**Enclosed inline machine for camera inspection of flux**

**Who and why**
- Small chip-packaging shops and college pilot lines still check clear flux by eye, and miss gaps and overflow.
- Their own technicians maintain it with hand tools, including changing wearing parts.
- Volume: 40 a year.

**The work**
- Find flux gaps and overflow from 0.2 mm.
- Panels: up to 360 × 265 mm, 2 to 3 mm thick, with chips 2 mm high on top, none within 15 mm of the long edges. Every chip must be seen.
- Carriers: 400 mm long, 110 to 270 mm wide, 2 mm thick; up to 1.5 kg loaded.
- The outer 6.5 mm of each long edge is free underneath. Under the panel, a 346 × 6 mm slot runs along each long edge, its middle 9.5 mm in.
- Pins standing 8 mm above the carrier's underside locate the panel, which must not leave them.
- The optics may weigh up to 5 kg. Moves from view to view run at up to 1 m/s.

**The line**
- Carriers travel 900 mm above the floor at 200 mm/s; floors vary by 5 mm either way.
- The line's fixed edge is on the operator's side.
- SMEMA signals to both neighbours.

**Room and mass**
- At most 1.35 m along the line between neighbours, and 1.3 m deep. The operator's screen may stand in front of the line.
- At most 2.1 m high, lamp included.
- At most 550 kg; it must roll into place.

**Supply and surroundings**
- 220 V, 50 Hz, single phase, 1.5 kW; air at 0.5 to 0.6 MPa.
- Indoors, up to 35 °C; air around the electronics at most 50 °C.

**Safety**
- No hand may reach moving parts through the carrier openings (ISO 13857), nor a finger be crushed there (ISO 13854).
- If a door opens, motion ends before a hand arrives.

The designer's answer:

**Moving the camera, not the panel**

The panel arrives on the line and must leave on it, so I first decide what moves. A table that carries the panel under a fixed camera sweeps twice the panel, 720 × 530 mm, and still has to meet the line's rails at both walls. A line camera over running belts needs exact belt motion, and friction belts don't give it. So the carrier stops, the panel is clamped, and a three-axis gantry steps the camera above it. Strokes of 400 × 300 mm cover the panel with a margin.

The body is 1,000 × 1,100 mm. A ground steel deck, 15 mm thick, lies at 760 mm on a welded frame of 50 × 50 × 4 tube, with electrics below and the work chamber above. Aluminium would save weight, but at the same thickness it is a third as stiff. Eight M10 screws and peelable shims level the deck. It is laser-cut from ready-ground plate, then drilled and reamed through one jig, so forty a year need no large milling machine.

**One driven side and 35 kg at 1 m/s**

Two beams on milled risers straddle the conveyor, and a bridge spans 740 mm between them. One ball screw on the left beam drives the bridge; the right side only rolls. Two synchronised motors would remove the twist, but they add a screw, a motor and a drive that must agree. I accept the twist and size for it.

With a 20 mm lead, 1 m/s is 3,000 rpm, the speed of a 400 W servo. A 10 mm lead would need 6,000. The motor's 1.27 N m gives 2π × 1.27 × 0.9 / 0.02 = 359 N continuously, and its 3.8 N m peak gives 1,074 N. I estimate the moving Y mass at 32 kg, rotor included, or 35 kg with 5 kg of optics. Rated force accelerates that at 10 m/s², so a 100 mm step just reaches full speed. Peak force stops it in 35 × 1² / (2 × 1,074) = 16 mm. The limit sensor trips 18.5 mm before the buffers, so that fits if the drive reacts within 2 ms. If the bridge coasts in unbraked, two buffers absorb 18 J against 17.5 J.

Hard braking twists the bridge by about 350 N m, and a tenth more with the full optics. Two 8 mm dowels, 50 mm apart, join bridge and foot: 385 / 0.05 = 7.7 kN each, or 153 MPa in shear. The carriage below has 4 mm dowels 81 mm apart. They would see 378 MPa alone, so its four M5 screws must share the load by friction. At the usual 7 kN of preload, 68 mm from the middle, and a friction of 0.15 they take about 290 N m, which leaves the dowels under 100 MPa. The two guide blocks, 66 mm apart, take 5.8 kN each, about a third of the usual static rating for size 15. The idle side has no dowels, so the span settles to the rails when it is bolted.

X and Y share carriage, bearing block, end plate and motor housing, all milled from 6061. Their U-shaped bodies use one extrusion. Milled from solid, over 60% of the bar would become chips. Forty machines need only 47 m a year, so one mill run must last. Each beam has a 3 mm shoulder to lay its guide or module against.

Z is a bought stage with 50 mm of travel. Its 100 W servo gives 362 N through a 5 mm lead, against 49 N of optics. A ball screw runs back under load, so this motor has a brake. The head carries a 5-megapixel camera, a 0.35× telecentric lens, and coaxial and low-angle ring lights, because clear flux shows mainly by reflection and at its edges. A 0.2 mm gap becomes 0.07 mm on the sensor.

**Holding panels of any width and thickness**

Two milled rails, 1,170 mm long, stand 85 mm out of each wall to meet the neighbours. Each carries a 5 mm elastic belt under the carrier's free edge. A hexagon shaft drives both belts, and the rear pulley slides along it as the width changes. The stepper's 1 N m is 62 N at the 16 mm pulley radius. The belts slip at about 12 N, so a jam is harmless, while a 1.5 kg carrier held at the stop drags with about 1.5 × 9.81 × 0.5 = 7 N.

The front rail is fixed, as on the line. The rear rail rides on two 16 mm shafts and two Tr12 × 2 screws tied by a toothed belt. One screw alone would let a rail this long skew. The fine thread locks itself, so the width stays put without current. Collars end the lane's travel at 100 and 300 mm.

An acetal pin stops the carrier. Lifting the whole carrier would let its thickness and the panel's shift the focus. Instead, two 3 mm stainless blades rise through the slots and press the panel up under fixed edge guides. Its top then always lies at 909 mm. Clamping takes 10 mm of lift for a 3 mm panel and 11 mm for a 2 mm one; the stroke is 12.5 mm. The thinner panel keeps 1 mm of its pins.

One 32 mm cylinder gives 400 N at 0.5 MPa and 480 N at 0.6. Its rod stands between the blades at every width. The worst share on one guide is 365 N, at a 16 mm lever to the guide's screws. Only three M3 screws, 170 mm apart, hold the guide over the blade, so its stress beside them and its bow have still to be worked out; it may need more screws.

**Keeping hands out while carriers pass**

The guard is 40 mm aluminium profile with 5 mm polycarbonate panes: sawn, drilled and routed parts that need no tooling. Steel doors, skins and most brackets are laser-cut sheet, folded where they need stiffness. A carrier opening can't be closed, so a baffle and two 12 mm bars behind each one leave slots drawn at most 20 mm high. Measured aslant, a plain window would leave 21.4 mm above the upper bar, so a 24 mm lip is folded inward along the window's top. The drives lie more than 120 mm further in. Behind the rear rail, 27 mm stays free at the widest lane, so a finger isn't crushed.

Coded switches on the four upper doors and the stop button feed a two-channel relay. It makes the servos brake at once, vents the air, and cuts motor power 0.2 s later. Cutting power first would throw away the controlled braking.

The screen and keyboard hang on an arm at the right wall with a friction swivel at each end. Straight out, they occupy the neighbour's place, so in a line they swing to the front.

**Leads, building and upkeep**

Leads to the head run through two drag chains with a 63 mm bend radius, nine times the thickest 7 mm lead. Separators part motor power, 24 V and data. Valves and air filter hang outside the left skin, away from the electrics.

The frame is fitted with its electrics first. The deck follows with lift and stop already on it, then conveyor, gantry, optics, guard, doors and console. Most stands and risers locate on one round dowel and one diamond pin, so they return to place after service. To change a belt, a technician takes off the console, side panes and port baffles, then the port bars, nip guards and clamp blades, drives the pins of the shaft's rear block and motor plate up from under the deck, and draws shaft, block and motor back 50 mm. The belt has no joint to weld.

**Against the brief**

- Panels and carriers: met. The lane covers 100 to 300 mm and the camera 400 × 300 mm. The edge guides hide the outer 7.5 mm of the widest panel's long edges, where there are no chips.
- Flaws of 0.2 mm: to be tested on real flux. The right beam can sag about 0.1 mm at mid-span (172 N over 690 mm). The lens is specified without a depth of field, so its maker must confirm that it covers this.
- 5 kg at 1 m/s: met by calculation. Stopping at the ends is to be tested, since the drive has only 2 ms to react and the buffers 0.5 J to spare. A slower drive needs more overrun, and a moving mass over 36 kg larger buffers. With the X buffers fully squeezed, the ring light clears the right beam by 2.5 mm.
- Transport height: met. The feet set 892 to 942 mm. Belt speed of 200 mm/s: met, at 119 rpm of the 32 mm drive pulleys. SMEMA signals for both neighbours: fitted, on six-pole sockets that need adapter leads to the standard's 14-pole ones.
- Length along the line: met, about 1.2 m of 1.35 with the console forward. In that position it stops the right glazed door at roughly 65°.
- Depth: met, 1,167 mm of 1,300 over the foot pads. Height: met, 1,850 mm of 2,100, or 1,892 with the feet fully out.
- Mass: about 450 kg by estimate, to be weighed. Rolling into place: missed on an uneven floor, where two diagonal casters can carry nearly all of it, 225 kg each against their 200. They must be rated for at least 275 kg, half of the permitted 550.
- Power: to be tested. Nameplates add up to 1,650 W (computer 250, monitor 20, 24 V supplies 480, servos 900), though they shouldn't all peak together. That is 150 W too many, so the motion program moves X and Y one after the other: 1,650 − 400 = 1,250 W, at the price of slower diagonal moves. Losses in supplies and drives come on top and must be measured.
- Air supply: enough for the lift at 0.5 MPa, where 400 N lifts about 50 N of table, blades and panel. The edge guides' strength is open at 0.5 and at 0.6 MPa.
- Cabinet air: 400 W in 110 m³/h adds 11 K, so 46 °C in a 35 °C room. To be tested, since the grilles cut the flow.
- Carrier openings: missed by up to 0.5 mm. From the upper bar's middle up to the baffle's lip it is 25.5 mm, less the bar's radius of 6, so 19.5 mm stays open. Between the bars it is 20, the most that ISO 13857 allows at this distance, but M5 screws in 5.5 mm holes let each bar sit 0.25 mm off. The lower bar must move up 1 mm. The 27 mm finger gap is met, against 25 in ISO 13854.
- Doors: missed at all of them. Braking takes about 33 ms plus switching. The head stays some 300 mm behind the front doors, but the bridge's right post comes within 50 mm of the rear ones, which a hand at 2 m/s covers in 25 ms. The belts keep their power for 0.2 s; by then that hand is 400 mm in from the glazed doors, past the drive shaft at 385 mm. The lower doors have no switches, though the heads of the lift posts close 12.5 mm gaps under the deck. All eight doors need locking switches that free them only once axes, belts and lift have stopped; how long the vented lift takes has to be measured, and sets the wait. Also to be worked out are the places of the locks, which are bulkier than the 10 mm switches, and a safety circuit for all eight, since the relay's inputs are taken.
- Hand-tool upkeep: to be tested. A belt change needs only hand tools, but the console and both side panes must come off, and the pins must be punched out and driven back. The console slider is clamped at one height, with the keyboard at about 1.2 m, high for a short operator.
- Forty a year: suits these processes; not costed.

**Open points**

The model that follows doesn't have these changes yet:
- Locking switches and raised lower port bars: they hold up its release, because they protect hands.
- Casters for at least 275 kg.

design.py (build123d, millimetres) builds the pieces and their assembly, and ends with product, the parts list, where each made piece names the folder of its shop programs. Its other words: bodies: what moves as one, the first standing still; joins: how the copies of a body hold; joints: a tree, each at 0 in the pose drawn; stops: copies that meet at the end of a range; couples: gears, screws, belts and cables; followers: pushed along until they touch; cables: drawn only; order: each copy with the way it comes from, and how far; show: about six seconds of the product at work; yearly: how many are made in a year; spec: the ratings, loads, sizes and flows of such a product; drives: what moves each axis; tools: tool points with their payload; tolerances: datums, sizes and fits that matter, by piece. Part 1 of 7:

FILE: design.py
"""Enclosed inline inspection cell: a three-axis camera gantry over an edge-belt conveyor."""

import math
from collections import defaultdict
from contextlib import contextmanager

from build123d import *


# ---------------------------------------------------------------- Main sizes
WIDTH, DEPTH = 1000, 1100
BASE_Z, DECK_Z, BELT_Z, ROOF_Z = 130, 760, 900, 1700
SKIN, SHEET, BRACKET, STOUT = 1.5, 2, 3, 5  # sheet thicknesses
STOUT_BEND = 10  # inside radius in S355
EDGE_BREAK = 0.3  # on the cut edges of sheet that is too large to tumble; they are drawn square
LEAD_IN, BEARING_PRESS, JOURNAL_PRESS = 0.5, 0.01, 0.005  # seats N7, hubs m5, journals k5
# On the carriages and under the bridge both dowels of a pair are round, to bear the braking moment; each pair is reamed in one set-up
DOWEL_POSITION, GAUGE_DEPTH = 0.018, 3
DIAMOND_LAND, DIAMOND_PLAY = 1, 0.05  # a diamond pin's head; at 6 mm it lets the pitch of its pair stray by 0.13 each way
DIAMOND_PRESS = 0.02  # its shank is p6, +0.012 to +0.020, and so tight in any H7 hole

# ---------------------------------------------------------------- Cabinet
TUBE, TUBE_WALL, TUBE_R = 50, 4, 6  # welded frame
DECK_T, PAD, PAD_T, SHIM_T = 15, 30, 10, 1
LEG_X, LEG_Y = WIDTH / 2 - SKIN - TUBE / 2, DEPTH / 2 - SKIN - TUBE / 2
LOW_RAIL_Z, TOP_RAIL_Z = BASE_Z + TUBE / 2, DECK_Z - DECK_T - SHIM_T - PAD_T - TUBE / 2
FRAME_MID_Z = (LOW_RAIL_Z + TOP_RAIL_Z) / 2
LEG_L = DECK_Z - DECK_T - 2 - BASE_Z
CROSS_RAIL_L, SIDE_RAIL_L = 2 * LEG_X - TUBE, 2 * LEG_Y - TUBE
BEAM_X = 360  # the gantry's drive beam stands over the left deck pads
PADS = [(x, y) for x in (-BEAM_X, 0, BEAM_X) for y in (-LEG_Y, 0, LEG_Y) if x or y]
FOOT_PLATE_L, FOOT_PLATE_W, FOOT_PLATE_T = 200, 145, 15
FOOT_D, FOOT_H, FOOT_THREAD, FOOT_STUD_L, FOOT_STUD_TOP = 120, 32, 16, 130, 172
CASTER_AT, CASTER_HOLES, CASTER_PLATE_T = (128, 68), 60, 4  # from the leg's centre
CASTER_H, CASTER_TRAIL, WHEEL_D, WHEEL_W = 107, 22, 80, 32
SKIN_INSET, SKIN_H = 5, DECK_Z - BASE_Z
FRONT_SCREWS_X, SIDE_SCREWS_Y = (-280, 0, 280), (-320, 0, 320)
LEG_SCREWS_Z = (LOW_RAIL_Z, 335, 530, TOP_RAIL_Z)
FAN_Y, FAN_Z, FAN, FAN_T, FAN_HOLES, INLET_Z = -315, 433, 120, 38, 105, 280
# The left skin carries the exhaust fan, the air service and the sockets to the line; places are (y, z)
EXHAUST_Y, VALVES_AT, REGULATOR_AT, HOSE_HOLE_AT, HOSE_HOLE_D = 315, (-230, 500), (-130, 490), (-230, 620), 40
LINE_SOCKETS_AT, NETWORK_SOCKET_AT, SKIN_EARTH_AT = [(-370, INLET_Z), (-310, INLET_Z)], (400, 230), (-240, INLET_Z)
GRILLE_RINGS, GRILLE_SLOT, GRILLE_SPOKE = (14, 24, 34, 44, 54), 7, 4
LUG, LUG_T = 25, 15
OPENING_W, OPENING_H = 882, TOP_RAIL_Z - LOW_RAIL_Z - TUBE - 2 * LUG_T
PIVOT_WASHER_T, PIVOT_D, PIVOT_INSET, PIVOT_SHOULDER = 1.6, 6, 10, 4
LOW_DOOR_W, LOW_DOOR_H, DOOR_PAN = 438, OPENING_H - 2 * PIVOT_WASHER_T, 20
LOW_DOOR_X = 1 + LOW_DOOR_W / 2
PIVOT_X = LOW_DOOR_X + LOW_DOOR_W / 2 - PIVOT_INSET
LOCK_INSET, LOCK_PLATE, LOCK_BODY, LOCK_SCREWS = 36, (28, 84, 5), (22, 56, 20), 36
CAM_REACH, CAM_W, CAM_SQUARE, CAM_BEHIND = 55, 24, 8, 21
BOLT_D, BOLT_THROW, BOLT_H, BOLT_DEPTH, BOLT_STUDS, SERVICE_BOLT_SETBACK = 6, 25, 7, 20, (-28, -68), 12
STUD_D, STUD_L, STUD_DEPTH, LEG_EARTH_AT, FRAME_EARTH_X = 4, 8, 11.5, (8, 330), 180  # clinched studs and earth screws
CATCH_X, CATCH_SCREWS = 90, 15
FLOOR_L, FLOOR_W, FLOOR_LIP, FLOOR_Y, FLOOR_SCREWS = 975, 468, 18, 263, 170

# ---------------------------------------------------------------- Guard
PROFILE, SLIM_PROFILE, SLOT = 40, 30, 8.2  # slot 8 series
PROFILE_LIP = {PROFILE: 4.3, SLIM_PROFILE: 2.2}
PROFILE_CAVITY = {PROFILE: 20, SLIM_PROFILE: 16.6}
PROFILE_CORE = {PROFILE: 16, SLIM_PROFILE: 12}
PROFILE_WEB, CORE_D, CORNER_VOID, CORE_THREAD_L, KEY_HOLE = 1.4, 6.8, 6, 24, 7
GUARD_H, GUARD_MID_Z = ROOF_Z - DECK_Z, (ROOF_Z + DECK_Z) / 2
POST_X, POST_Y = (WIDTH - PROFILE) / 2, (DEPTH - PROFILE) / 2
BAY_W, BAY_D, BAY_H = WIDTH - 2 * PROFILE, DEPTH - 2 * PROFILE, GUARD_H - 2 * PROFILE
SILL_SCREWS_X, SILL_SCREWS_Y = 200, 470
PANEL_W, PANEL_LIP = 120, 20
PANEL_X = (PANEL_W - BAY_W) / 2
MULLION_X = PANEL_X + (PANEL_W + PROFILE) / 2
PANE_T, PANE_GAP, PANE_BITE, GASKET_SQUEEZE = 5, 1, 5, 0.6
BLOCK_SCREW = 12  # from the profile's face to a panel block's thread
PANE_BLOCKS_Y, PANE_BLOCKS_Z, PANEL_BLOCKS_X = 270, 310, 35
PORT_Y, PORT_TOP_Z = (-160, 204), 940  # the conveyor's opening; 27 stay free behind the widest lane, for a finger (ISO 13854)
# A baffle and two bars behind each port leave slots of 20, and the drives lie over 120 further in (ISO 13857)
BAFFLE_X, BAFFLE_LAP, BAFFLE_LIP, BAFFLE_EAR, BAFFLE_WINDOW_Z = WIDTH / 2 - PANE_T - PANE_GAP, 12, 24, 24, (836, 914)
PORT_BAR_D, PORT_BAR_HOLE, PORT_BAR_X, PORT_BARS_Z = 12, 14, 482, (856.5, 888.5)
DOOR_GAP, MEETING_GAP = 2, 4
DOORWAY_X = (MULLION_X + PROFILE / 2, BAY_W / 2)
DOOR_W, DOOR_H = (DOORWAY_X[1] - DOORWAY_X[0] - 2 * DOOR_GAP - MEETING_GAP) / 2, BAY_H - 6
LIGHT_W, LIGHT_H = DOOR_W - 2 * SLIM_PROFILE, DOOR_H - 2 * SLIM_PROFILE  # a door's clear opening
REAR_DOOR_W = (BAY_W - 2 * DOOR_GAP - MEETING_GAP) / 2
HINGES_Z, HINGE_H, HINGE_LEAF, HINGE_T, HINGE_R, HINGE_SCREWS = 220, 50, 27, 5, 6, 14
HINGE_REACH = (PROFILE / 2 + DOOR_GAP + SLIM_PROFILE / 2) / 2  # from the pin to a leaf's screws
PULL, PULL_CUP, PULL_SCREWS, PULL_INSET = (66, 110, 7), (36, 76), 47, 79
SWITCH_INSET, SWITCH_SCREWS, SWITCH_T = 100, 15, PROFILE - SLIM_PROFILE
DISPLAY_Z, STOP_BUTTON_Z, ISOLATOR_Z, SOCKET_Z = 1595, 1400, 940, 842
BUTTONS_Z = [1300 - 60 * k for k in range(5)]
BUTTON_THREAD, BUTTON_HOLE, DISPLAY_BODY = 22, 22.4, 30
RECESS_W, RECESS_H, RECESS_DEPTH, ISOLATOR, ISOLATOR_HOLES = 100, 120, 30, 64, 48
COLUMN_X, COLUMN_Y, COLUMN_SCREWS_Z, COLUMN_FOOT_X, COLUMN_FOOT = MULLION_X - 16, -392, (120, 470, 820), (-450, -350), 24
COLUMN_HOLE_D, CLIP_EYE, CLIPS = 25, 20, {"front": (-200, 80), "rear": (-300, 0), "left": (-200, 100, 400), "right": ()}
POST_EARTH_Z, POST_EARTH_H, REAR_DOOR_EARTH_Z, ROOF_EARTH_AT, HANGER_EARTH_Y = 850, 6, 990, (-365, -415), 150
ROOF_T, ROOF_SCREWS_X, ROOF_SCREWS_Y = 2, 260, 290
TOWER_AT, TOWER_D, TOWER_H, TOWER_SCREWS = (-420, -430), 50, 148, (-31, 31)

# ---------------------------------------------------------------- Console
TRACK_Y, TRACK_Z, TRACK_L, TRACK_W, TRACK_T, TRACK_BACK = -390, 1238, 504, 36, 22, 8
TRACK_SCREWS = (-220, 0, 220)
CONSOLE_POST, CONSOLE_POST_SCREWS = (PROFILE - 2 * PANE_T, 50), 15
CONSOLE_HOLE_AT, CONSOLE_HOLE_D = (-320, 1420), 25  # behind the monitor
MONITOR_W, MONITOR_H, MONITOR_T, MONITOR_TILT, BEZEL = 436, 300, 45, 10, 16
MONITOR_FOOT = (815, -504, 1300)  # middle of the lower front edge
VESA = 100
HANGER_W, HANGER_TOP, HANGER_DROP, HANGER_TOE = 140, 220, 62, 190
ARM_H, ARM_T, ARM_RISE, ARM_SCREWS, ARM_END_SCREWS = 50, 25, 68, 30, 14
# A friction swivel at each end of the arm lets the console swing out of the line, to the front
SWIVEL_Y, SWIVEL_REACH, SWIVEL_R, SWIVEL_PIN, KNUCKLE_H, TANG_L, TANG_T, TANG_SCREWS, ARM_SETBACK = -41, 30, 14, 12, 40, 106, 8, (34, 94), 20
FORK_SCREWS = 18  # these, like those of the tangs, stand far apart, so that a hand on the tray can't turn the joint
SWIVEL_SWING, SWIVEL_NOSE, ARM_CLAMP_D, ARM_CLAMP_SCREWS = 90, 28, 18, 12
SLIDER_Y, SLIDER_H, SLIDER_T, SLIDER_CHEEK, SLIDER_SCREWS = (-62, 28), 56, 16, 14, 15
SLIDER_X = WIDTH / 2 + TRACK_T
ARM_L = MONITOR_FOOT[0] - SLIDER_X - SLIDER_T - SWIVEL_REACH  # from pin to pin
TRAY_W, TRAY_D, TRAY_LIP, TRAY_TILT, TRAY_SETBACK, TRAY_SCREWS = 445, 205, 14, 8, 25, (50, 45)
KEYBOARD, KEYBOARD_X, KEY_PITCH, MOUSE, MOUSE_X = (320, 150, 14), -52, 19, (62, 110, 34), 160

# ---------------------------------------------------------------- Gantry
WORK_X, WORK_Y = 40, 15  # middle of the field that the camera covers
X_STROKE, Y_STROKE, Z_STROKE, HOME = 400, 300, 50, 10
# Beyond a stroke's end the limit sensor trips, then the buffers are met; Y, 32 kg with its rotor, brakes from 1 m/s in 15 mm
LIMIT_TRIP, OVERRUN, Z_OVERRUN = 1.5, 20, 3
HEAD_X, HEAD_Y = WORK_X + X_STROKE / 2 - HOME, WORK_Y + Y_STROKE / 2 - HOME
RISER_H, RISER_T, RISER_BASE, RISER_EAR, RISER_WAIST, RISER_WINDOW = 205, 40, 145, 20, 96, (36, 120)
RISERS_Y, RISER_SCREWS, RISER_TOP_SCREWS, RISER_DOWELS = (-220, 470), 64, 22, 30
BEAM_W, BEAM_T, BEAM_TAIL, SHOULDER = 80, 30, 45, 3
SUPPORT_X = 380  # the support beam and its risers stand clear of the ring light when the X buffers are squeezed
BEAMS_X = (-BEAM_X, SUPPORT_X)
BEAM_Y = (RISERS_Y[0] - RISER_T / 2, RISERS_Y[1] + BEAM_TAIL)
BEAM_Z = DECK_Z + RISER_H + BEAM_T
# Screw module, the same for X and Y: x along the travel, the motor at -x, z up from the mounting face
MODULE_W, MODULE_H, MODULE_BASE, MODULE_WALL, MODULE_WALL_H, SCREW_H = 68, 84, 10, 8.5, 69, 54
MODULE_END_SCREWS, MODULE_SCREWS_Y, MODULE_SCREW_INSET, COVER_SCREWS = (29, (6, SCREW_H)), 17, 75, 12
MODULE_FLOOR, GUIDE_SEAT_W, MODULE_DOWELS = MODULE_BASE + 2, 18, (18, 6)  # the rail's seat is milled into the floor
SCREW_D, SCREW_LEAD, NUT_D, NUT_L, NUT_FLANGE_D, NUT_FLATS, NUT_FLANGE_T, NUT_PCD = 16, 20, 28, 45, 48, 40, 10, 38  # DIN 69051
GUIDE, GUIDE_PITCH, GUIDE_H, RUNNER_W, RUNNER_L, RUNNER_HOLES = 15, 60, 24, 47, 61, (15, 19)  # ISO 12090, size 15
CARRIAGE_L, CARRIAGE_W, CARRIAGE_H, CARRIAGE_WING, CARRIAGE_SCREWS, RUNNERS_X = 140, 92, 90, (70, 80), (55, 40.5), 33
BUFFER_D, BUFFER_L, BUFFER_Y = 15, 25, 17  # the pair at each end takes the 16 J of an unbraked Y axis
BEARING_BLOCK_T, END_PLATE_T, BEARING_SINK, HOUSING_L, MOTOR_SEAT = 28, 16, 3, 58, 4
PILOT_D, BEARING_CAP_T, BEARING_CAP_BORE, BEARING_CAP_PCD = 46, 4, 24, 36
BEARING_NIP = 0.7  # the gap under the cap's flange; a matched pair may be 0.5 under its width
SERVO, SERVO_PILOT, SERVO_PCD, SERVO_SHAFT, SERVO_SHAFT_L, SERVO_FLANGE_T, SERVO_L = 60, 50, 70, 14, 30, 8, 115
INPUT_D, INPUT_L, LOCK_NUT_L = 10, 30, 10
SENSOR, SENSOR_SCREW_H, FLAG_W, FLAG_H, FLAG_SCREWS = (12, 28, 10), 46, 20, 25, 5
# Z stage, laid out like the modules
STAGE_W, STAGE_L, STAGE_H, STAGE_SCREW_H, STAGE_LEAD, STAGE_MOTOR_X = 60, 150, 48, 23, 5, -134
STAGE_SCREWS, STAGE_SLIDE_L, STAGE_SLIDE_W, STAGE_SLIDE_SCREWS, STAGE_COVER_H, STAGE_COVER_SCREWS = (50, 15), 70, 86, (15, 37), 44, (81, 15)
SMALL_SERVO, SMALL_PILOT, SMALL_PCD, SMALL_SHAFT, SMALL_SHAFT_L, SMALL_FLANGE_T, SMALL_SERVO_L = 40, 30, 46, 8, 22, 5, 120
# Optical head: heights above the floor, and distances behind the lens
LENS_Z, LENS_D, LENS_L, C_MOUNT, CAMERA, CAMERA_L, CAMERA_SCREWS = 1025, 40, 100, 25.4, 29, 42, (10, 9)
RING_LIGHT_D, RING_LIGHT_H, RING_LIGHT_HOLES, COAX_W, COAX_H = 120, 20, 70, 60, 52
HEAD_PLATE_Y, HEAD_PLATE_T, HEAD_PLATE_W, HEAD_PLATE_Z, LIGHT_PLATE_T = 60, 10, 90, (968, 1170), 6
STAGE_Z, CAMERA_Z, SADDLE_Z, COAX_Z, WORKING_DISTANCE = 1125, 1146, 1070, 996, 110
MOUNT_W, MOUNT_EAR, MOUNT_SCREWS, CAMERA_MOUNT_T, SADDLE_T, SADDLE_W, CAP_SCREWS = 62, 10, 24, 30, 14, 62, 26
SADDLE_EARS, LIGHT_PLATE_SCREWS, COAX_SCREWS = 40, 30, 20
Z_PLATE_W, Z_PLATE_H, Z_PLATE_T, Z_SENSORS_X = 145, (-100, 90), 12, 66
Z_LIMIT = (Z_STROKE + FLAG_W) / 2 + LIMIT_TRIP
Z_SENSORS = (-Z_LIMIT, FLAG_W / 2, Z_LIMIT)  # limit, home, limit
Z_PLATE_Y = HEAD_PLATE_Y + HEAD_PLATE_T + STAGE_H + Z_PLATE_T  # its back
BRIDGE_T, BRIDGE_H, BRIDGE_FOOT_T, BRIDGE_POCKETS, BRIDGE_POCKET = 40, 80, 15, (-225, -75, 75, 225), (130, 50, 22)
# Two dowels at the driven end hold X square to Y against 350 N m; the idle end has none, so that the span finds the rails
FOOT_SCREWS, FOOT_DOWELS, FOOT_SEAT_L, POST_SCREWS = 55, 25, 132, 30
BRIDGE_Y = Z_PLATE_Y + CARRIAGE_H + BRIDGE_T / 2
BRIDGE_Z = BEAM_Z + CARRIAGE_H + BRIDGE_FOOT_T + BRIDGE_H / 2
Y_CARRIAGE_Y, POST_RUNNERS, POST_BASE_L, POST_BASE_T, POST_T = 190, 42, 150, 14, 80
# Drag chains
CHAIN_W, CHAIN_LINK_H, CHAIN_PITCH, CHAIN_H, CHAIN_TOP_RUN, CHAIN_LEAD, CHAIN_SCREWS = 72, 20, 25, 149, 75, 45, 12
Y_CHAIN_X, Y_TRAY_W, Y_TRAY_Y, Y_TRAY_SCREWS = -446, 88, (-190, 450), (-150, 130, 410)
Y_TRAY_DROP = CHAIN_H - CARRIAGE_H  # below the beam's top
X_TRAY_W, X_TRAY_X, X_TRAY_SCREWS, CHAIN_TRAY_LIP = 82, (-210, 320), (-195, 305), 16
# Each lead's place across the chains and its diameter; separators part motor power, 24 V and data
CHAIN_LANES = {
    "X power": (-27, 7), "Z power": (-19.5, 6),
    "coaxial light": (-12, 3), "ring light": (-8, 3), "camera supply": (-4, 3), "X sensors": (0.5, 4), "Z sensors": (5.5, 4),
    "X encoder": (14, 5), "Z encoder": (20.5, 5), "camera data": (27, 5),
}
CHAIN_SEPARATORS, CHAIN_CLAMP_L = (-15, 9.5), 10
HEAD_LEADS = {"camera data": -7, "camera supply": 7, "coaxial light": -19, "ring light": -24}  # their places in the clamp on the head
LEAD_BRACKET_W, LEAD_CLAMP, LEAD_CLAMP_RISE, LEAD_CLAMP_SCREWS = 40, (56, 12, 12), 55, 13.5
TOW_W, TOW_SCREWS = 50, (15, 72)

# ---------------------------------------------------------------- Conveyor
RAIL_L, RAIL_T, RAIL_Z, LANE_Y, LANE_W = 1170, 12, (-61, 9), -135, 270  # heights from the top of the belt
LANE_RANGE, GUIDE_LIP, GUIDE_SCREWS_X = (100, 300), 10, (-490, -300, -130, 40, 210, 350, 490)
FLARE_L, FLARE_W, FLARE_DROP = 20, 3, 1  # the lane's mouths open by that much a side
BELT_W, BELT_T, BELT_INSET, PULLEY_W, PULLEY_GAP = 5, 1.5, 1.5, 7, 0.5
IDLER_D, IDLER_X, DRIVE_D, DRIVE_AT, SNUB_AT, SNUB_SLOT = 24, 570, 32, (-195, -42), (-163, -44), 21.5
IDLER_Z, IDLER_SPACER = -BELT_T - IDLER_D / 2, 2.5
BELT_BAR, BELT_BAR_SCREWS = (1104, 20, 8), (-520, -180, 180, 520)
NIP_GUARD_X, NIP_GUARD_Z, NIP_GUARD_SCREWS = (-227, -134), (-68, -4), (-212, -147)
BLADE_L, BLADE_GAP, BLADE_PINS, BLADE_PIN_Z, BLADE_PIN_D, BLADE_TOP, BLADE_FOOT = 340, 8.5, 150, -45, 9, -4, (95, 125)
HEX, HEX_END_D, HEX_Y, REAR_STAND_Y = 10, 8, (-165, 300), 230
STANDS_X, STAND_W, STAND_T, STAND_EAR, STAND_TOP_Z, STAND_SCREWS = 299.5, 100, 16, 30, 880, (30, -40)
EAR_SCREW, EAR_DOWEL = 10, 23  # from a stand's side
CROSS_Z, CROSS_OFFSET, SHAFT_D, SHAFT_SEAT, LEAD_SCREW_D, LEAD_SCREW_PITCH = 800, 25, 16, 8, 12, 2
LEAD_SCREW_FLOAT = 0.4  # the front stands locate guide shafts and lead screws; at the rear both are free to slide
BUSHING_D, BUSHING_PCD, LEAD_NUT_D, LEAD_NUT_SCREWS, RAIL_SLIDER_DROP = 28, 38, 22, 16, 26
WIDTH_HOME, SENSOR_FACE = 2, 16  # the flag trips its sensor that far before the collars; from the sensor's screw to its face
TIMING_D, TIMING_W, TIMING_T, TIMING_AT, TIMING_SET_SCREW = 28, 9, 2, STAND_T + 3, 16
TENSIONER_X, TENSIONER_DROP, TENSIONER_TRAVEL, TENSIONER_SLACK = -190, 12, 14, 5
BELT_COVER_L, BELT_COVER_W, BELT_COVER_H, BELT_COVER_Y, BELT_COVER_SCREWS, REAR_STAND_H = 707, 76, 52, 22, 41, 62
NEMA_23, NEMA_17 = (57, 47.14, 38.1, 8, 76), (42, 31, 22, 5, 48)  # side, hole square, pilot, shaft, length
STEPPER_SHAFT_L, STEPPER_FLANGE_T, BELT_STUB, WIDTH_STUB, MOTOR_PLATE_T = 24, 5, 30, 52, 12
LIFT_STROKE, TABLE, TABLE_Z, TABLE_SINK, TABLE_WINDOW = 12.5, (300, 310, 10), 815, 6.5, (90, 140, 130)
LIFT_Y = -65  # the cylinder stands between the two blades at every lane width
LIFT_POSTS, LIFT_POST_D, LIFT_POST_HEAD, BUSH_D, BUSH_FLANGE = (110, (-55, 105)), 12, (18, 5), 16, (22, 28)
LIFT_CYLINDER, LIFT_CYLINDER_H, LIFT_CYLINDER_HOLES, LIFT_ROD_D, LIFT_CYLINDER_STROKE = 45, 48, 34, 16, 15
CARRIER_L, CARRIER_T, SUBSTRATE_T, DIE_T, CARRIER_X = 400, 2, 3, 2, -375
STOP_PIN_D, STOP_PIN_L, STOP_STROKE, STOP_GUIDE, STOP_GUIDE_H = 10, 19, 10, (28, 20, 12), 129
CARRIER_OUT = (RAIL_L + CARRIER_L) / 2 - CARRIER_X  # its way until the next machine has it
STOP_X = WORK_X + (CARRIER_L + STOP_PIN_D) / 2
EYES_X, UPSTAND_Y, UPSTAND_W, UPSTAND_H, UPSTAND_FOOT, UPSTAND_HOLES, UPSTAND_SCREWS = (-443, 208, 443), -95, 30, 112, 50, (9, 100), (-29, -42)
DECK_HOLES = {"gantry": (-405, -320), "panel": (-400, -440), "console": (405, -440), "lift": (200, -230), "rear": (-90, 410)}
DECK_HOLE_D, DECK_EARTH_AT = 70, (130, -300)

# ---------------------------------------------------------------- Electrical plate
PLATE_W, PLATE_H, PLATE_LIP, PLATE_LIP_L = 820, TOP_RAIL_Z - LOW_RAIL_Z + 30, 20, 444
DUCT_Y, DUCT_L, DUCT_W, DUCT_H, DUCT_PITCH, DUCT_SLOT = 10, 780, 60, 80, 20, 12  # y is the height above the plate's middle
DIN_Y, DIN_X, DIN_SCREWS = -130, (-390, 170), (-382, -112, 160)  # EN 60715 rail, 35 x 7.5
DUCT_SCREWS, DRIVES_Y = (-330, 10, 330), 140
SERVO_DRIVES_X, STEPPER_DRIVES_X, IO_X, STROBE_X = (-340, -280, -220), (-140, -80), 100, 300
SERVO_DRIVE, STEPPER_DRIVE, IO_MODULE = (45, 140, 150), (34, 104, 76), (220, 100, 60)
AXIS_BOARD_AT, AXIS_BOARD, VALVES, REGULATOR = (285, -130), (170, 100, 45), (60, 80, 55), (40, 130, 60)
EAR = 7  # from a case to its mounting screws
STROBE_BOARD, STROBE_HOLES, STANDOFF_L = (110, 80, 1.6), (50, 35), 12
STROBE_INPUTS, STROBE_OUTPUTS, STROBE_TERMINALS_Y = (-20, 20), (-30, -10, 10, 30), 33  # supply and triggers; lights
COMPUTER, COMPUTER_X = (430, 380, 176), -140

# ---------------------------------------------------------------- Screw tables (ISO coarse threads)
PITCH = {3: 0.5, 4: 0.7, 5: 0.8, 6: 1, 8: 1.25, 10: 1.5, 16: 2}
TAP_DRILL = {3: 2.5, 4: 3.3, 5: 4.2, 6: 5, 8: 6.8, 10: 8.5, 16: 14}
CLEARANCE = {3: 3.4, 4: 4.5, 5: 5.5, 6: 6.6, 8: 9, 10: 11}
COUNTERBORE = {3: 6.5, 4: 8, 5: 9.5, 6: 11, 8: 14, 10: 18}
CAP_HEAD = {3: 5.5, 4: 7, 5: 8.5, 6: 10, 8: 13, 10: 16}
BUTTON_HEAD = {3: 5.7, 4: 7.6, 5: 9.5, 6: 10.5, 8: 14}
SUNK_HEAD = 2.24  # times the thread, ISO 10642
CLINCH_NUT = {4: (5.4, 7.9), 5: (6.4, 8.7)}  # shank, body

UP, DOWN, RIGHT, LEFT, BACK, FRONT = (0, 0, 1), (0, 0, -1), (1, 0, 0), (-1, 0, 0), (0, 1, 0), (0, -1, 0)
ORIGIN = (0, 0, 0)
CUT = Mode.SUBTRACT
STANDING, HANGING = (Align.CENTER, Align.CENTER, Align.MIN), (Align.CENTER, Align.CENTER, Align.MAX)

S235, DC01, GALVANISED, STAINLESS = "mild steel S235", "steel DC01", "galvanised steel DX51D", "stainless steel 304"
S355, PLATE_ALLOY, PROFILE_ALLOY = "structural steel S355", "aluminium 6061-T6", "aluminium 6063-T6"
CABINET_PAINT, CLEAR_ANODISED, BLACK_ANODISED = "#d2d3de paint", "aluminium", "#26282c anodised"
STEEL, ZINC, BLACK_PLASTIC, GREY_PLASTIC = "steel", "zinc steel", "black plastic", "#c8cacc plastic"

PIECES = {}


def made(name, material, finish):
    """Enters the piece that the function below models as one that the shop makes."""
    PIECES[name] = {"folder": name.lower().replace(" ", "_"), "material": material, "finish": finish}
    return lambda function: function


def bought(name, article, finish=None, grams=None, **more):
    """Enters the piece that the function below models as a bought one."""
    entry = {"bought": article, "finish": finish, "grams": grams, **more}
    PIECES[name] = {key: value for key, value in entry.items() if value is not None}
    return lambda function: function


# ================================================================ Patterns and features
def both(half, middle=0):
    return (middle - half, middle + half)


def grid(xs, ys, zs=0):
    """Every point with these coordinates; each is a number or several."""
    xs, ys, zs = ([v] if isinstance(v, (int, float)) else v for v in (xs, ys, zs))
    return [(x, y, z) for x in xs for y in ys for z in zs]


def square(side, z=0, centre=(0, 0)):
    return grid(both(side / 2, centre[0]), both(side / 2, centre[1]), z)


def case_screws(size, centre=(0, 0), z=0):
    return grid(centre[0], both(size[1] / 2 + EAR, centre[1]), z)


def level(points, z):
    return [(p[0], p[1], z) for p in points]


def at(origin, out=UP, along=None):
    """A place whose z points along out; on an upright face its y points up."""
    usual = {UP: RIGHT, DOWN: RIGHT, FRONT: RIGHT, BACK: LEFT, RIGHT: BACK, LEFT: FRONT}
    return Plane(origin, x_dir=along or usual[out], z_dir=out).location


def block(xs, ys, zs, radius=0, mode=Mode.ADD):
    """A block between these bounds, its upright edges rounded."""
    with BuildSketch(Plane.XY.offset(min(zs))) as plan:
        with Locations((sum(xs) / 2, sum(ys) / 2)):
            Rectangle(abs(xs[1] - xs[0]), abs(ys[1] - ys[0]))
        if radius:
            fillet(plan.vertices(), radius)
    extrude(plan.sketch, abs(zs[1] - zs[0]), mode=mode)


def blocks(points, size, mode=Mode.ADD):
    with Locations(*points):
        Box(*size, align=STANDING, mode=mode)


def boss(points, d, length, out=UP):
    with Locations(*[at(p, out) for p in points]):
        Cylinder(d / 2, length, align=STANDING)


def bore(points, d, depth, out=UP, lead_in=0):
    """Holes whose mouths lie at the points, in a face that looks along out."""
    with Locations(*[at(p, out) for p in points]):
        Cylinder(d / 2, depth, align=HANGING, mode=CUT)
        if lead_in:
            Cone(d / 2, d / 2 + lead_in, lead_in, align=HANGING, mode=CUT)


def tap(points, thread, depth, out=UP):
    """Blind tapped holes, drilled three pitches deeper than the thread."""
    bore(points, thread, depth, out)
    bore(points, TAP_DRILL[thread], depth + 3 * PITCH[thread], out)


def tap_through(points, thread, depth, out=UP):
    bore(points, thread, depth, out)


def clear(points, thread, depth, out=UP, sink=0):
    """Clearance holes, counterbored sink deep for cap screws."""
    bore(points, CLEARANCE[thread], depth, out)
    if sink:
        bore(points, COUNTERBORE[thread], sink, out)


def countersink(points, thread, depth, out=UP):
    bore(points, CLEARANCE[thread], depth, out, lead_in=(SUNK_HEAD * thread - CLEARANCE[thread]) / 2)


def turned(*outline, mode=Mode.ADD):
    """Revolves an outline of (radius, z) about z."""
    with BuildSketch(Plane.XZ) as half:
        Polygon(*outline, align=None)
    revolve(half.sketch, Axis.Z, mode=mode)


def slab(outline, thick, radius=0, plane=Plane.XY, voids=()):
    """Extrudes a polygon, with rounded corners if a radius is given."""
    with BuildSketch(plane) as plan:
        Polygon(*outline, align=None)
        if radius:
            fillet(plan.vertices(), radius)
        for void in voids:
            Polygon(*void, align=None, mode=CUT)
    extrude(plan.sketch, thick, dir=plane.z_dir)


def symmetric(*half):
    """An outline from its right half."""
    return [*half, *[(-x, y) for x, y in reversed(half)]]


def folded(plane, corners, thick, width, radius=None):
    """Sheet whose middle runs through the corners, bent to this inside radius, or to one thickness."""
    with BuildSketch(plane) as section:
        with BuildLine():
            FilletPolyline(*corners, radius=(radius or thick) + thick / 2)
        trace(line_width=thick)
    extrude(section.sketch, width / 2, both=True)


def channel(plane, span, lip, thick, length):
    """A folded channel with its outer face at 0; a negative lip folds it downward."""
    side, floor = (span - thick) / 2, math.copysign(thick / 2, lip)
    folded(plane, [(-side, lip), (-side, floor), (side, floor), (side, lip)], thick, length)


def pan(width, height, lip, thick=SKIN):
    """A sheet with four folded edges and open corner reliefs."""
    relief = 2 * (2 * thick + 0.5)
    channel(Plane.XZ, width, lip, thick, height - relief)
    channel(Plane.YZ, height, lip, thick, width - relief)


def threads(points, d, depth, out=UP, male=False, pitch=None):
    """The threads of a bought part, from their mouths inward."""
    return [{"male": male, "d": d, "pitch": pitch or PITCH[d], "from": list(p), "to": list(Vector(p) - Vector(out) * depth)} for p in points]


# ================================================================ Standard parts
def hexagon(across_flats, z0, z1, mode=Mode.ADD):
    with BuildSketch(Plane.XY.offset(z0)) as plan:
        RegularPolygon(across_flats / 2, 6, major_radius=False)
    extrude(plan.sketch, z1 - z0, mode=mode)


SCREW_STANDARDS = {"Cap": "ISO4762", "Button": "ISO7380", "Sunk": "ISO10642", "Set": "ISO4026"}


def make_screw(kind, d, length):
    r, tip = d / 2, min(0.12 * d, 0.6)
    if kind == "Cap":
        rim = CAP_HEAD[d] / 2
        head = [(r, 0), (rim, 0), (rim, 0.9 * d), (rim - 0.08 * d, d), (0, d)]
    elif kind == "Button":
        rim = BUTTON_HEAD[d] / 2
        head = [(r, 0), (rim, 0), (rim, 0.08 * d), (0.9 * rim, 0.22 * d), (0.4 * rim, 0.55 * d), (0, 0.55 * d)]
    elif kind == "Sunk":
        rim = SUNK_HEAD * r
        head = [(r, r - rim), (rim, 0), (0, 0)]
    else:
        head = [(r, 0), (0, 0)]
    top = head[-1][1]
    with BuildPart() as screw:
        turned((0, -length), (r - tip, -length), (r, tip - length), *head)
        hexagon((0.8 if kind == "Cap" else 0.55) * d, top - 0.4 * d, top, CUT)
    return screw.part


def make_ring(inside, outside, thick):
    with BuildPart() as ring:
        Cylinder(outside / 2, thick, align=STANDING)
        Hole(inside / 2)
    return ring.part


def make_nut(thread, across_flats, thick):
    with BuildPart() as nut:
        hexagon(across_flats, 0, thick)
        Hole(thread / 2)
    return nut.part


def make_clinch_nut(thread):
    shank, body = CLINCH_NUT[thread]
    with BuildPart() as nut:
        boss([ORIGIN], body, 2)
        boss([ORIGIN], shank, 0.9, DOWN)
        Hole(thread / 2)
    return nut.part


def make_dowel(d, length):
    with BuildPart() as pin:
        Cylinder(d / 2, length, align=STANDING)
        chamfer(pin.edges().filter_by(GeomType.CIRCLE), d / 10)
    return pin.part


def make_diamond_pin(d, length):
    """A round shank, and a head that is relieved along x to two narrow lands."""
    r, head, tip, land = (d + DIAMOND_PRESS) / 2, (d - DIAMOND_PLAY) / 2, d / 10, DIAMOND_LAND / 2
    apex = math.sqrt(head ** 2 - land ** 2) + land * math.tan(math.radians(60))
    waist = apex * math.tan(math.radians(30))
    with BuildPart() as pin:
        turned((0, 0), (r - tip, 0), (r, tip), (r, length / 2), (head, length / 2), (head, length - tip), (head - tip, length), (0, length))
        with BuildSketch(Plane.XY.offset(length / 2)):
            Circle(d)
            Polygon((waist, 0), (0, apex), (-waist, 0), (0, -apex), align=None, mode=CUT)
        extrude(amount=length / 2, mode=CUT)
    return pin.part


# ================================================================ Cabinet
def frame_tube(plane, length):
    with BuildSketch(plane) as section:
        RectangleRounded(TUBE, TUBE, TUBE_R)
        RectangleRounded(TUBE - 2 * TUBE_WALL, TUBE - 2 * TUBE_WALL, TUBE_R - TUBE_WALL, mode=CUT)
    extrude(section.sketch, length)


@made("Frame leg", S235, CABINET_PAINT)
def make_frame_leg():
    with BuildPart() as leg:
        frame_tube(Plane.XY, LEG_L)
        tap_through(grid(TUBE / 2, 0, [z - BASE_Z for z in LEG_SCREWS_Z]), 4, TUBE_WALL, RIGHT)
        tap_through(grid(-TUBE / 2, both(LEG_EARTH_AT[0]), LEG_EARTH_AT[1] - BASE_Z), 4, TUBE_WALL, LEFT)
    return leg.part


@made("Frame cross rail", S235, CABINET_PAINT)
def make_frame_cross_rail():
    """As an upper rail; the lower ones lie upside down, and drain through the large holes."""
    with BuildPart() as rail:
        frame_tube(Plane.YZ.offset(-CROSS_RAIL_L / 2), CROSS_RAIL_L)
        tap_through(grid(FRONT_SCREWS_X, -TUBE / 2), 4, TUBE_WALL, FRONT)
        clear(grid((-BEAM_X, 0, BEAM_X), 0, TUBE / 2), 10, TUBE_WALL)
        bore([(LOW_DOOR_X - LOW_DOOR_W / 2 + SKIN + BOLT_H, LEG_Y + BOLT_DEPTH - DEPTH / 2, -TUBE / 2)], BOLT_D + 1.5, TUBE_WALL, DOWN)
        tap_through(grid(-FRAME_EARTH_X, 0, -TUBE / 2), 4, TUBE_WALL, DOWN)
        for x in both(CATCH_X):
            tap_through(grid(both(CATCH_SCREWS, x), 0, -TUBE / 2), 4, TUBE_WALL, DOWN)
    return rail.part


@made("Frame side rail", S235, CABINET_PAINT)
def make_frame_side_rail():
    with BuildPart() as rail:
        frame_tube(Plane.XZ.offset(-SIDE_RAIL_L / 2), SIDE_RAIL_L)
        tap_through(grid(TUBE / 2, SIDE_SCREWS_Y), 4, TUBE_WALL, RIGHT)
        for y in both(FLOOR_Y):
            tap_through(grid(0, both(FLOOR_SCREWS, y), TUBE / 2), 4, TUBE_WALL)
    return rail.part


@made("Foot plate", S235, "#77808f paint")
def make_foot_plate():
    corner = -TUBE / 2 - SKIN
    with BuildPart() as plate:
        block((corner, corner + FOOT_PLATE_L), (corner, corner + FOOT_PLATE_W), (0, FOOT_PLATE_T), 3)
        tap_through(grid(0, 0, FOOT_PLATE_T), FOOT_THREAD, FOOT_PLATE_T)
        tap_through(square(CASTER_HOLES, FOOT_PLATE_T, CASTER_AT), 8, FOOT_PLATE_T)
    return plate.part


@made("Deck pad", S235, CABINET_PAINT)
def make_deck_pad():
    with BuildPart() as pad:
        Box(PAD, PAD, PAD_T, align=STANDING)
        tap_through(grid(0, 0, PAD_T), 10, PAD_T)
    return pad.part


@bought("Deck shim", "laminated steel shim 30 x 30 x 1, peeled to level the deck", STEEL, 6)
def make_deck_shim():
    with BuildPart() as shim:
        Box(PAD, PAD, SHIM_T, align=STANDING)
        Hole(CLEARANCE[10] / 2)
    return shim.part


LUG_Y = (2 - PIVOT_INSET, 2 - PIVOT_INSET + LUG)


@made("Pivot lug", S235, CABINET_PAINT)
def make_pivot_lug():
    with BuildPart() as lug:
        block(both(LUG / 2), LUG_Y, (0, LUG_T))
        tap_through(grid(0, 0, LUG_T), 5, LUG_T)
    return lug.part


@bought("Levelling foot", "levelling foot 120 mm with M16 stud", "chrome", 950, threads=threads(grid(0, 0, FOOT_STUD_TOP), FOOT_THREAD, FOOT_STUD_L, male=True))
def make_levelling_foot():
    with BuildPart() as foot:
        with BuildSketch(Plane.XZ):
            with BuildLine():
                Polyline((14, FOOT_H), (0, FOOT_H), (0, 0), (FOOT_D / 2, 0), (FOOT_D / 2, 8))
                RadiusArc((14, FOOT_H), (FOOT_D / 2, 8), 70)
            make_face()
        revolve(axis=Axis.Z)
        boss([ORIGIN], 24, FOOT_STUD_TOP - FOOT_STUD_L)
        blocks(grid(0, both(12), FOOT_H), (24, 5, FOOT_H), CUT)  # spanner flats
        boss([ORIGIN], FOOT_THREAD, FOOT_STUD_TOP)
    return foot.part


@bought("Foot nut", "ISO4032 M16")
def make_foot_nut():
    return make_nut(FOOT_THREAD, 24, 14.8)


CASTER = "swivel caster, 80 mm polyurethane wheel, 200 kg"
CASTER_AXLE = (CASTER_TRAIL, WHEEL_D / 2 - CASTER_H)


@bought("Caster fork", CASTER, ZINC, 520)
def make_caster_fork():
    x, z = CASTER_AXLE
    with BuildPart() as fork:
        block(both(40), both(40), (-CASTER_PLATE_T, 0), 6)
        clear(square(CASTER_HOLES), 8, CASTER_PLATE_T)
        boss([ORIGIN], 62, 22, DOWN)
        for y in (WHEEL_W / 2 + 1, -WHEEL_W / 2 - 4):
            slab([(-25, -18), (25, -18), (x + 14, z - 10), (x - 10, z - 10)], 3, 3, Plane.XZ.offset(y))
        boss([(x, -WHEEL_W / 2 - 6, z)], 12, WHEEL_W + 12, BACK)
    return fork.part


@bought("Caster wheel", CASTER, "#4a4c55 plastic", 330)
def make_caster_wheel():
    with BuildPart() as wheel:
        Cylinder(WHEEL_D / 2, WHEEL_W)
        fillet(wheel.edges().filter_by(GeomType.CIRCLE), 6)
        bore(grid(0, 0, WHEEL_W / 2), 54, 4)
        bore(grid(0, 0, -WHEEL_W / 2), 54, 4, DOWN)
        Cylinder(12, WHEEL_W + 2)
        Hole(6)
    return wheel.part


FRONT_SKIN_SCREWS = grid(FRONT_SCREWS_X, (LOW_RAIL_Z - BASE_Z, TOP_RAIL_Z - BASE_Z), SKIN)
SIDE_SKIN_SCREWS = grid(SIDE_SCREWS_Y, (LOW_RAIL_Z - BASE_Z, TOP_RAIL_Z - BASE_Z), SKIN) + grid(both(LEG_Y), [z - BASE_Z for z in LEG_SCREWS_Z], SKIN)


@made("Front skin", DC01, CABINET_PAINT)
def make_front_skin():
    with BuildPart() as skin:
        block(both(WIDTH / 2 - SKIN_INSET), (0, SKIN_H), (0, SKIN), 2)
        block(both(OPENING_W / 2), both(OPENING_H / 2, FRAME_MID_Z - BASE_Z), (0, SKIN), 2, CUT)
        clear(FRONT_SKIN_SCREWS, 4, SKIN)
    return skin.part


def on_skin(*places):
    """Places (y, z) on a side of the cabinet, in its skin."""
    return [(p[0], p[1] - BASE_Z, SKIN) for p in places]


def side_skin(fan_y):
    fan = (fan_y, FAN_Z - BASE_Z)
    with BuildPart() as skin:
        block(both(DEPTH / 2 - SKIN_INSET), (0, SKIN_H), (0, SKIN), 2)
        with BuildSketch(Plane(origin=fan)):
            for radius in reversed(GRILLE_RINGS):
                Circle(radius + GRILLE_SLOT / 2)
                Circle(radius - GRILLE_SLOT / 2, mode=CUT)
            for angle in (30, 90, 150):
                Rectangle(FAN, GRILLE_SPOKE, rotation=angle, mode=CUT)
        extrude(amount=SKIN, mode=CUT)
        clear(SIDE_SKIN_SCREWS + square(FAN_HOLES, SKIN, fan), 4, SKIN)
        bore(on_skin(SKIN_EARTH_AT), STUD_D, SKIN)
    return skin.part


@made("Side skin", DC01, CABINET_PAINT)
def make_side_skin():
    with BuildPart() as skin:
        add(side_skin(FAN_Y))
        bore(on_skin((FAN_Y, INLET_Z)), BUTTON_HOLE, SKIN)
    return skin.part


AIR_UNIT_SCREWS = on_skin(*case_screws(VALVES, VALVES_AT), *case_screws(REGULATOR, REGULATOR_AT))


@made("Service skin", DC01, CABINET_PAINT)
def make_service_skin():
    # The left side; valves and filter hang outside it, so that they blow off and drain away from the electrics
    with BuildPart() as skin:
        add(side_skin(EXHAUST_Y))
        bore(on_skin(*LINE_SOCKETS_AT, NETWORK_SOCKET_AT), BUTTON_HOLE, SKIN)
        bore(on_skin(HOSE_HOLE_AT), HOSE_HOLE_D, SKIN)
        bore(AIR_UNIT_SCREWS, CLINCH_NUT[4][0], SKIN)
    return skin.part


def axial_fan(blade_angle):
    with BuildPart() as fan:
        block(both(FAN / 2), both(FAN / 2), (-FAN_T, 0), 6)
        bore(grid(0, 0, -FAN_T), FAN - 4, FAN_T, DOWN)
        boss(grid(0, 0, -FAN_T), 44, FAN_T - 4)
        with Locations((0, 0, -FAN_T / 2)), PolarLocations(38, 7):
            Box(40, 30, 1.5, rotation=(blade_angle, 0, 0))
        bore(square(FAN_HOLES), 4, 12)
    return fan.part


# Air enters at the front right, crosses the drives, passes round the plate to the computer and leaves at the rear left: 400 W warm it by 11 K
@bought("Fan", "filter fan 120 x 38, blowing in, 110 m3/h, 24 V 6 W", BLACK_PLASTIC, 280, threads=threads(square(FAN_HOLES), 4, 12))
def make_fan():
    return axial_fan(40)


@bought("Exhaust fan", "exhaust fan 120 x 38, blowing out, 110 m3/h, 24 V 6 W", BLACK_PLASTIC, 280, threads=threads(square(FAN_HOLES), 4, 12))
def make_exhaust_fan():
    return axial_fan(-40)


def lock_cutout(x):
    block(both(LOCK_BODY[0] / 2 + 0.2, x), both(LOCK_BODY[1] / 2 + 0.2), (-SKIN, 0), 1, CUT)
    clear(grid(x, both(LOCK_SCREWS)), 3, SKIN)


def bolt_cutout(width, height, setback=0):
    """Stud holes in the meeting edge, and the bolt's notch in the edge that hangs downward."""
    bore(grid(-width / 2, [height / 2 - setback + y for y in BOLT_STUDS], -STUD_DEPTH), STUD_D, SKIN, LEFT)
    block((-width / 2, SKIN + BOLT_H + 2 * BOLT_D - width / 2), both(SKIN, height / 2), (-DOOR_PAN, BOLT_D / 2 + 1 - BOLT_DEPTH), mode=CUT)


def cabinet_door(with_lock):
    """A folded door that pivots at its +x edge."""
    with BuildPart() as door:
        pan(LOW_DOOR_W, LOW_DOOR_H, -DOOR_PAN)
        bore([(LOW_DOOR_W / 2 - PIVOT_INSET, LOW_DOOR_H / 2, -PIVOT_INSET)], PIVOT_D + 0.3, LOW_DOOR_H, BACK)
        bore([(LOW_DOOR_W / 2, 0, -STUD_DEPTH)], STUD_D, SKIN, RIGHT)  # earth stud
        if with_lock:
            lock_cutout(LOCK_INSET - LOW_DOOR_W / 2)
        else:
            bolt_cutout(LOW_DOOR_W, LOW_DOOR_H)
    return door.part


@made("Cabinet door", DC01, CABINET_PAINT)
def make_cabinet_door():
    return cabinet_door(with_lock=False)


@made("Cabinet lock door", DC01, CABINET_PAINT)
def make_cabinet_lock_door():
    return cabinet_door(with_lock=True)


@bought("Pivot screw", "shoulder screw ISO 7379 6 x 4, M5", ZINC, 5, threads=threads(grid(0, 0, -PIVOT_SHOULDER), 5, 9, male=True))
def make_pivot_screw():
    with BuildPart() as screw:
        boss([ORIGIN], 10, 4.5)
        boss([ORIGIN], PIVOT_D, PIVOT_SHOULDER, DOWN)
        boss([ORIGIN], 5, PIVOT_SHOULDER + 9, DOWN)
        hexagon(3, 2, 4.5, CUT)
    return screw.part


@bought("Pivot washer", "NYLON M6")
def make_pivot_washer():
    return make_ring(6.4, 12, PIVOT_WASHER_T)


LOCK, BARREL_D = "flush quarter-turn cabinet lock 28 x 84", 16


@bought("Lock case", LOCK, "#6d7078 paint", 90, threads=threads(grid(0, both(LOCK_SCREWS)), 3, 4.2, DOWN))
def make_lock_case():
    with BuildPart() as case:
        block(both(LOCK_PLATE[0] / 2), both(LOCK_PLATE[1] / 2), (0, LOCK_PLATE[2]), 8)
        block(both(LOCK_BODY[0] / 2), both(LOCK_BODY[1] / 2), (-LOCK_BODY[2], 0), 2)
        block(both(7), (11, 26), (-4, LOCK_PLATE[2]), 3, CUT)
        Hole(BARREL_D / 2 + 0.05)
        bore(grid(0, both(LOCK_SCREWS)), 3, 4.2, DOWN)
    return case.part


@bought("Lock barrel", LOCK, "chrome", 35, threads=threads(grid(0, 0, -CAM_BEHIND - STOUT + 0.2), 5, 10, DOWN))
def make_lock_barrel():
    end = -CAM_BEHIND - STOUT + 0.2
    with BuildPart() as barrel:
        boss(grid(0, 0, -CAM_BEHIND), BARREL_D, CAM_BEHIND + LOCK_PLATE[2])
        boss(grid(0, 0, LOCK_PLATE[2]), 20, 2)
        block(both(6), (-32, 0), (LOCK_PLATE[2] + 0.5, LOCK_PLATE[2] + 4), 3)
        block(both(CAM_SQUARE / 2), both(CAM_SQUARE / 2), (end, -CAM_BEHIND), 1)
        bore(grid(0, 0, end), 5, 10, DOWN)
    return barrel.part


@made("Lock cam", S355, ZINC)
def make_lock_cam():
    with BuildPart() as cam:
        block((-CAM_REACH, CAM_W / 2), both(CAM_W / 2), (0, STOUT), 6)
        block(both(CAM_SQUARE / 2 + 0.1), both(CAM_SQUARE / 2 + 0.1), (0, STOUT), 1, CUT)
    return cam.part


BOLT, BOLT_X = "door bolt 6 mm, 25 mm throw, with a spring detent at each end", BOLT_DEPTH - STUD_DEPTH


@bought("Bolt case", BOLT, ZINC, 35)
def make_bolt_case():
    with BuildPart() as case:
        block((-6, 15), (-78, -5), (0, SHEET), 2)
        blocks(grid(BOLT_X, (-9, -17 - BOLT_D - BOLT_THROW)), (10, 8, 12))
        bore([(BOLT_X, 0, BOLT_H)], BOLT_D + 0.1, 78, BACK)
        clear(grid(0, BOLT_STUDS, SHEET), 4, SHEET)
    return case.part


@bought("Door bolt", BOLT, ZINC, 20)
def make_door_bolt():
    with BuildPart() as bolt:
        boss([(BOLT_X, BOLT_THROW - 1, BOLT_H)], BOLT_D, 76, FRONT)
        chamfer(bolt.edges().filter_by(GeomType.CIRCLE), 1)
        blocks([(BOLT_X, -13 - BOLT_D / 2, BOLT_H)], (5, BOLT_D, 15))
    return bolt.part


@bought("Clinch stud", f"STUD M{STUD_D}x{STUD_L}")
def make_clinch_stud():
    with BuildPart() as stud:
        boss([ORIGIN], STUD_D, STUD_L)
    return stud.part


@bought("Nut M4", "ISO4032 M4")
def make_nut_m4():
    return make_nut(4, 7, 3.2)


CATCH_H = 24


@bought("Door catch", "magnetic door catch 40 N", "white plastic", 25)
def make_door_catch():
    face = DOOR_PAN - SKIN - TUBE / 2
    with BuildPart() as catch:
        block(both(22), (face, 8), (0, 4), 2)
        block(both(10), (face, 8), (0, CATCH_H))
        clear(grid(both(CATCH_SCREWS), 0, 4), 4, 4)
    return catch.part


# ================================================================ Guard
def quarter_turns(points):
    """The points, and their copies at each quarter turn."""
    return [[(c * x - s * y, s * x + c * y) for x, y in points] for c, s in ((1, 0), (0, 1), (-1, 0), (0, -1))]

def profile_section(size, smooth=False):
    """Outline and voids of a square T-slot profile; a smooth one has its slot toward +y closed."""
    face, core, wide = size / 2, PROFILE_CORE[size] / 2, PROFILE_CAVITY[size] / 2
    lip = face - PROFILE_LIP[size]
    side = symmetric((face - 1, face), (SLOT / 2, face), (SLOT / 2, lip), (wide, lip), (wide, wide + PROFILE_WEB), (core - PROFILE_WEB, core))
    near, far = face - 2 - CORNER_VOID, face - 2
    voids = quarter_turns([(near, near), (far, near), (far, far), (near, far)]) if size == PROFILE else []
    sides = quarter_turns(side)
    if smooth:
        sides[0], voids = [side[0], side[-1]], voids + [side[3:-3]]
    return sum(sides, []), voids


def profile_bar(size, length, tapped=True, smooth=False):
    """A length of profile along z, about its middle; the core is tapped M8 at both ends."""
    outline, voids = profile_section(size, smooth)
    slab(outline, length, plane=Plane.XY.offset(-length / 2), voids=voids)
    bore(grid(0, 0, length / 2), CORE_D, length)
    if tapped:
        tap_through(grid(0, 0, length / 2), 8, CORE_THREAD_L)
        tap_through(grid(0, 0, -length / 2), 8, CORE_THREAD_L, DOWN)


def cross_screw_holes(along, out):
    """Holes for M8 cap screws across a guard rail: the head passes the lips and bears on the core."""
    mouths = grid(0, out[1] * PROFILE / 2, along)
    clear(mouths, 8, PROFILE, out)
    bore(mouths, COUNTERBORE[8], PROFILE_LIP[PROFILE], out)


@made("Guard post", PROFILE_ALLOY, CLEAR_ANODISED)
def make_guard_post():
    corners = both((GUARD_H - PROFILE) / 2)
    with BuildPart() as post:
        profile_bar(PROFILE, GUARD_H, tapped=False)
        bore(grid(PROFILE / 2, 0, corners), KEY_HOLE, PROFILE, RIGHT)
        bore(grid(0, PROFILE / 2, corners), KEY_HOLE, PROFILE, BACK)
    return post.part


@made("Guard cross rail", PROFILE_ALLOY, CLEAR_ANODISED)
def make_guard_cross_rail():
    with BuildPart() as rail:
        profile_bar(PROFILE, BAY_W)
        cross_screw_holes(both(SILL_SCREWS_X), BACK)
        cross_screw_holes(MULLION_X, FRONT)
    return rail.part


@made("Guard side rail", PROFILE_ALLOY, CLEAR_ANODISED)
def make_guard_side_rail():
    with BuildPart() as rail:
        profile_bar(PROFILE, BAY_D)
        cross_screw_holes(both(SILL_SCREWS_Y), BACK)
        cross_screw_holes(both(CONSOLE_POST_SCREWS, TRACK_Y), FRONT)
    return rail.part


@made("Mullion", PROFILE_ALLOY, CLEAR_ANODISED)
def make_mullion():
    with BuildPart() as mullion:
        profile_bar(PROFILE, BAY_H)
    return mullion.part


@made("Console post", PLATE_ALLOY, CLEAR_ANODISED)
def make_console_post():
    # Carries the console's track from behind the pane
    with BuildPart() as post:
        Box(*CONSOLE_POST, BAY_H)
        for out in (UP, DOWN):
            tap(grid(0, both(CONSOLE_POST_SCREWS), out[2] * BAY_H / 2), 8, 20, out)
        tap(grid(CONSOLE_POST[0] / 2, 0, [TRACK_Z + z - GUARD_MID_Z for z in TRACK_SCREWS]), 5, 15, RIGHT)
    return post.part


HINGE_HEIGHTS = [y for z in both(HINGES_Z) for y in both(HINGE_SCREWS, z)]


@made("Door stile", PROFILE_ALLOY, CLEAR_ANODISED)
def make_door_stile():
    with BuildPart() as stile:
        profile_bar(SLIM_PROFILE, DOOR_H, tapped=False, smooth=True)
        bore(grid(SLIM_PROFILE / 2, 0, both((DOOR_H - SLIM_PROFILE) / 2)), KEY_HOLE, SLIM_PROFILE, RIGHT)
    return stile.part


@made("Hinge stile", PROFILE_ALLOY, CLEAR_ANODISED)
def make_hinge_stile():
    with BuildPart() as stile:
        add(make_door_stile())
        clear(grid(0, SLIM_PROFILE / 2, HINGE_HEIGHTS), 5, PROFILE_LIP[SLIM_PROFILE], BACK)
    return stile.part


@made("Door rail", PROFILE_ALLOY, CLEAR_ANODISED)
def make_door_rail():
    with BuildPart() as rail:
        profile_bar(SLIM_PROFILE, LIGHT_W, smooth=True)
    return rail.part


@bought("Flat slot nut", "flat slide nut, slot 8, M5", ZINC, 6, threads=threads([ORIGIN], 5, 4))
def make_flat_slot_nut():
    """It slides along x, and z = 0 bears on the lips."""
    with BuildPart() as nut:
        slab(symmetric((5.5, -4), (7.5, -2), (7.5, 0)), 16, plane=Plane.YZ.offset(-8))
        Hole(2.5)
    return nut.part


@bought("Slot nut", "T-slot nut, slot 8, M5", ZINC, 8, threads=threads(grid(0, 0, 1.8), 5, 5.8))
def make_slot_nut():
    with BuildPart() as nut:
        add(make_flat_slot_nut())
        block(both(8), both(4), (0, 1.8))
        Hole(2.5)
    return nut.part


BLOCK_THREAD = grid(0, PROFILE / 2 - PANE_T, BLOCK_SCREW)


@bought("Panel block", "panel clamp block, slot 8, M5", GREY_PLASTIC, 14, threads=threads(BLOCK_THREAD, 5, 10, BACK))
def make_panel_block():
    lip = PROFILE_LIP[PROFILE]
    with BuildPart() as mount:
        block(both(10), (-10, PROFILE / 2 - PANE_T), (0, 22), 2)
        block(both(8), both(SLOT / 2), (-lip, 0))
        block(both(8), both(7.5), (-lip - 3, -lip))
        bore(BLOCK_THREAD, 5, 10, BACK)
    return mount.part


@bought("Earthing clamp", "toothed earthing clamp, slot 8, M4", ZINC, 14, threads=threads(grid(0, 0, POST_EARTH_H), 4, 8))
def make_earthing_clamp():
    lip = PROFILE_LIP[PROFILE]
    with BuildPart() as clamp:
        slab(symmetric((7.5, -lip - 3), (7.5, -lip), (SLOT / 2, -lip), (SLOT / 2, 0), (8, 0), (8, POST_EARTH_H)), 16, plane=Plane.YZ.offset(-8))
        bore(grid(0, 0, POST_EARTH_H), 4, 8)
    return clamp.part


@bought("Cable clip", "push-in cable clip, slot 8", BLACK_PLASTIC, 3)
def make_cable_clip():
    lip, neck = PROFILE_LIP[PROFILE], SLOT / 2
    with BuildPart() as clip:
        slab(symmetric((neck - 1, -lip - 4), (neck + 0.6, -lip), (neck, -lip), (neck, 0), (8, 0), (8, CLIP_EYE + 8)), 10, plane=Plane.YZ.offset(-5))
        block(both(5), both(neck - 1.5), (-lip - 4, 0), mode=CUT)
        bore([(5, 0, CLIP_EYE)], 10, 10, RIGHT)
    return clip.part
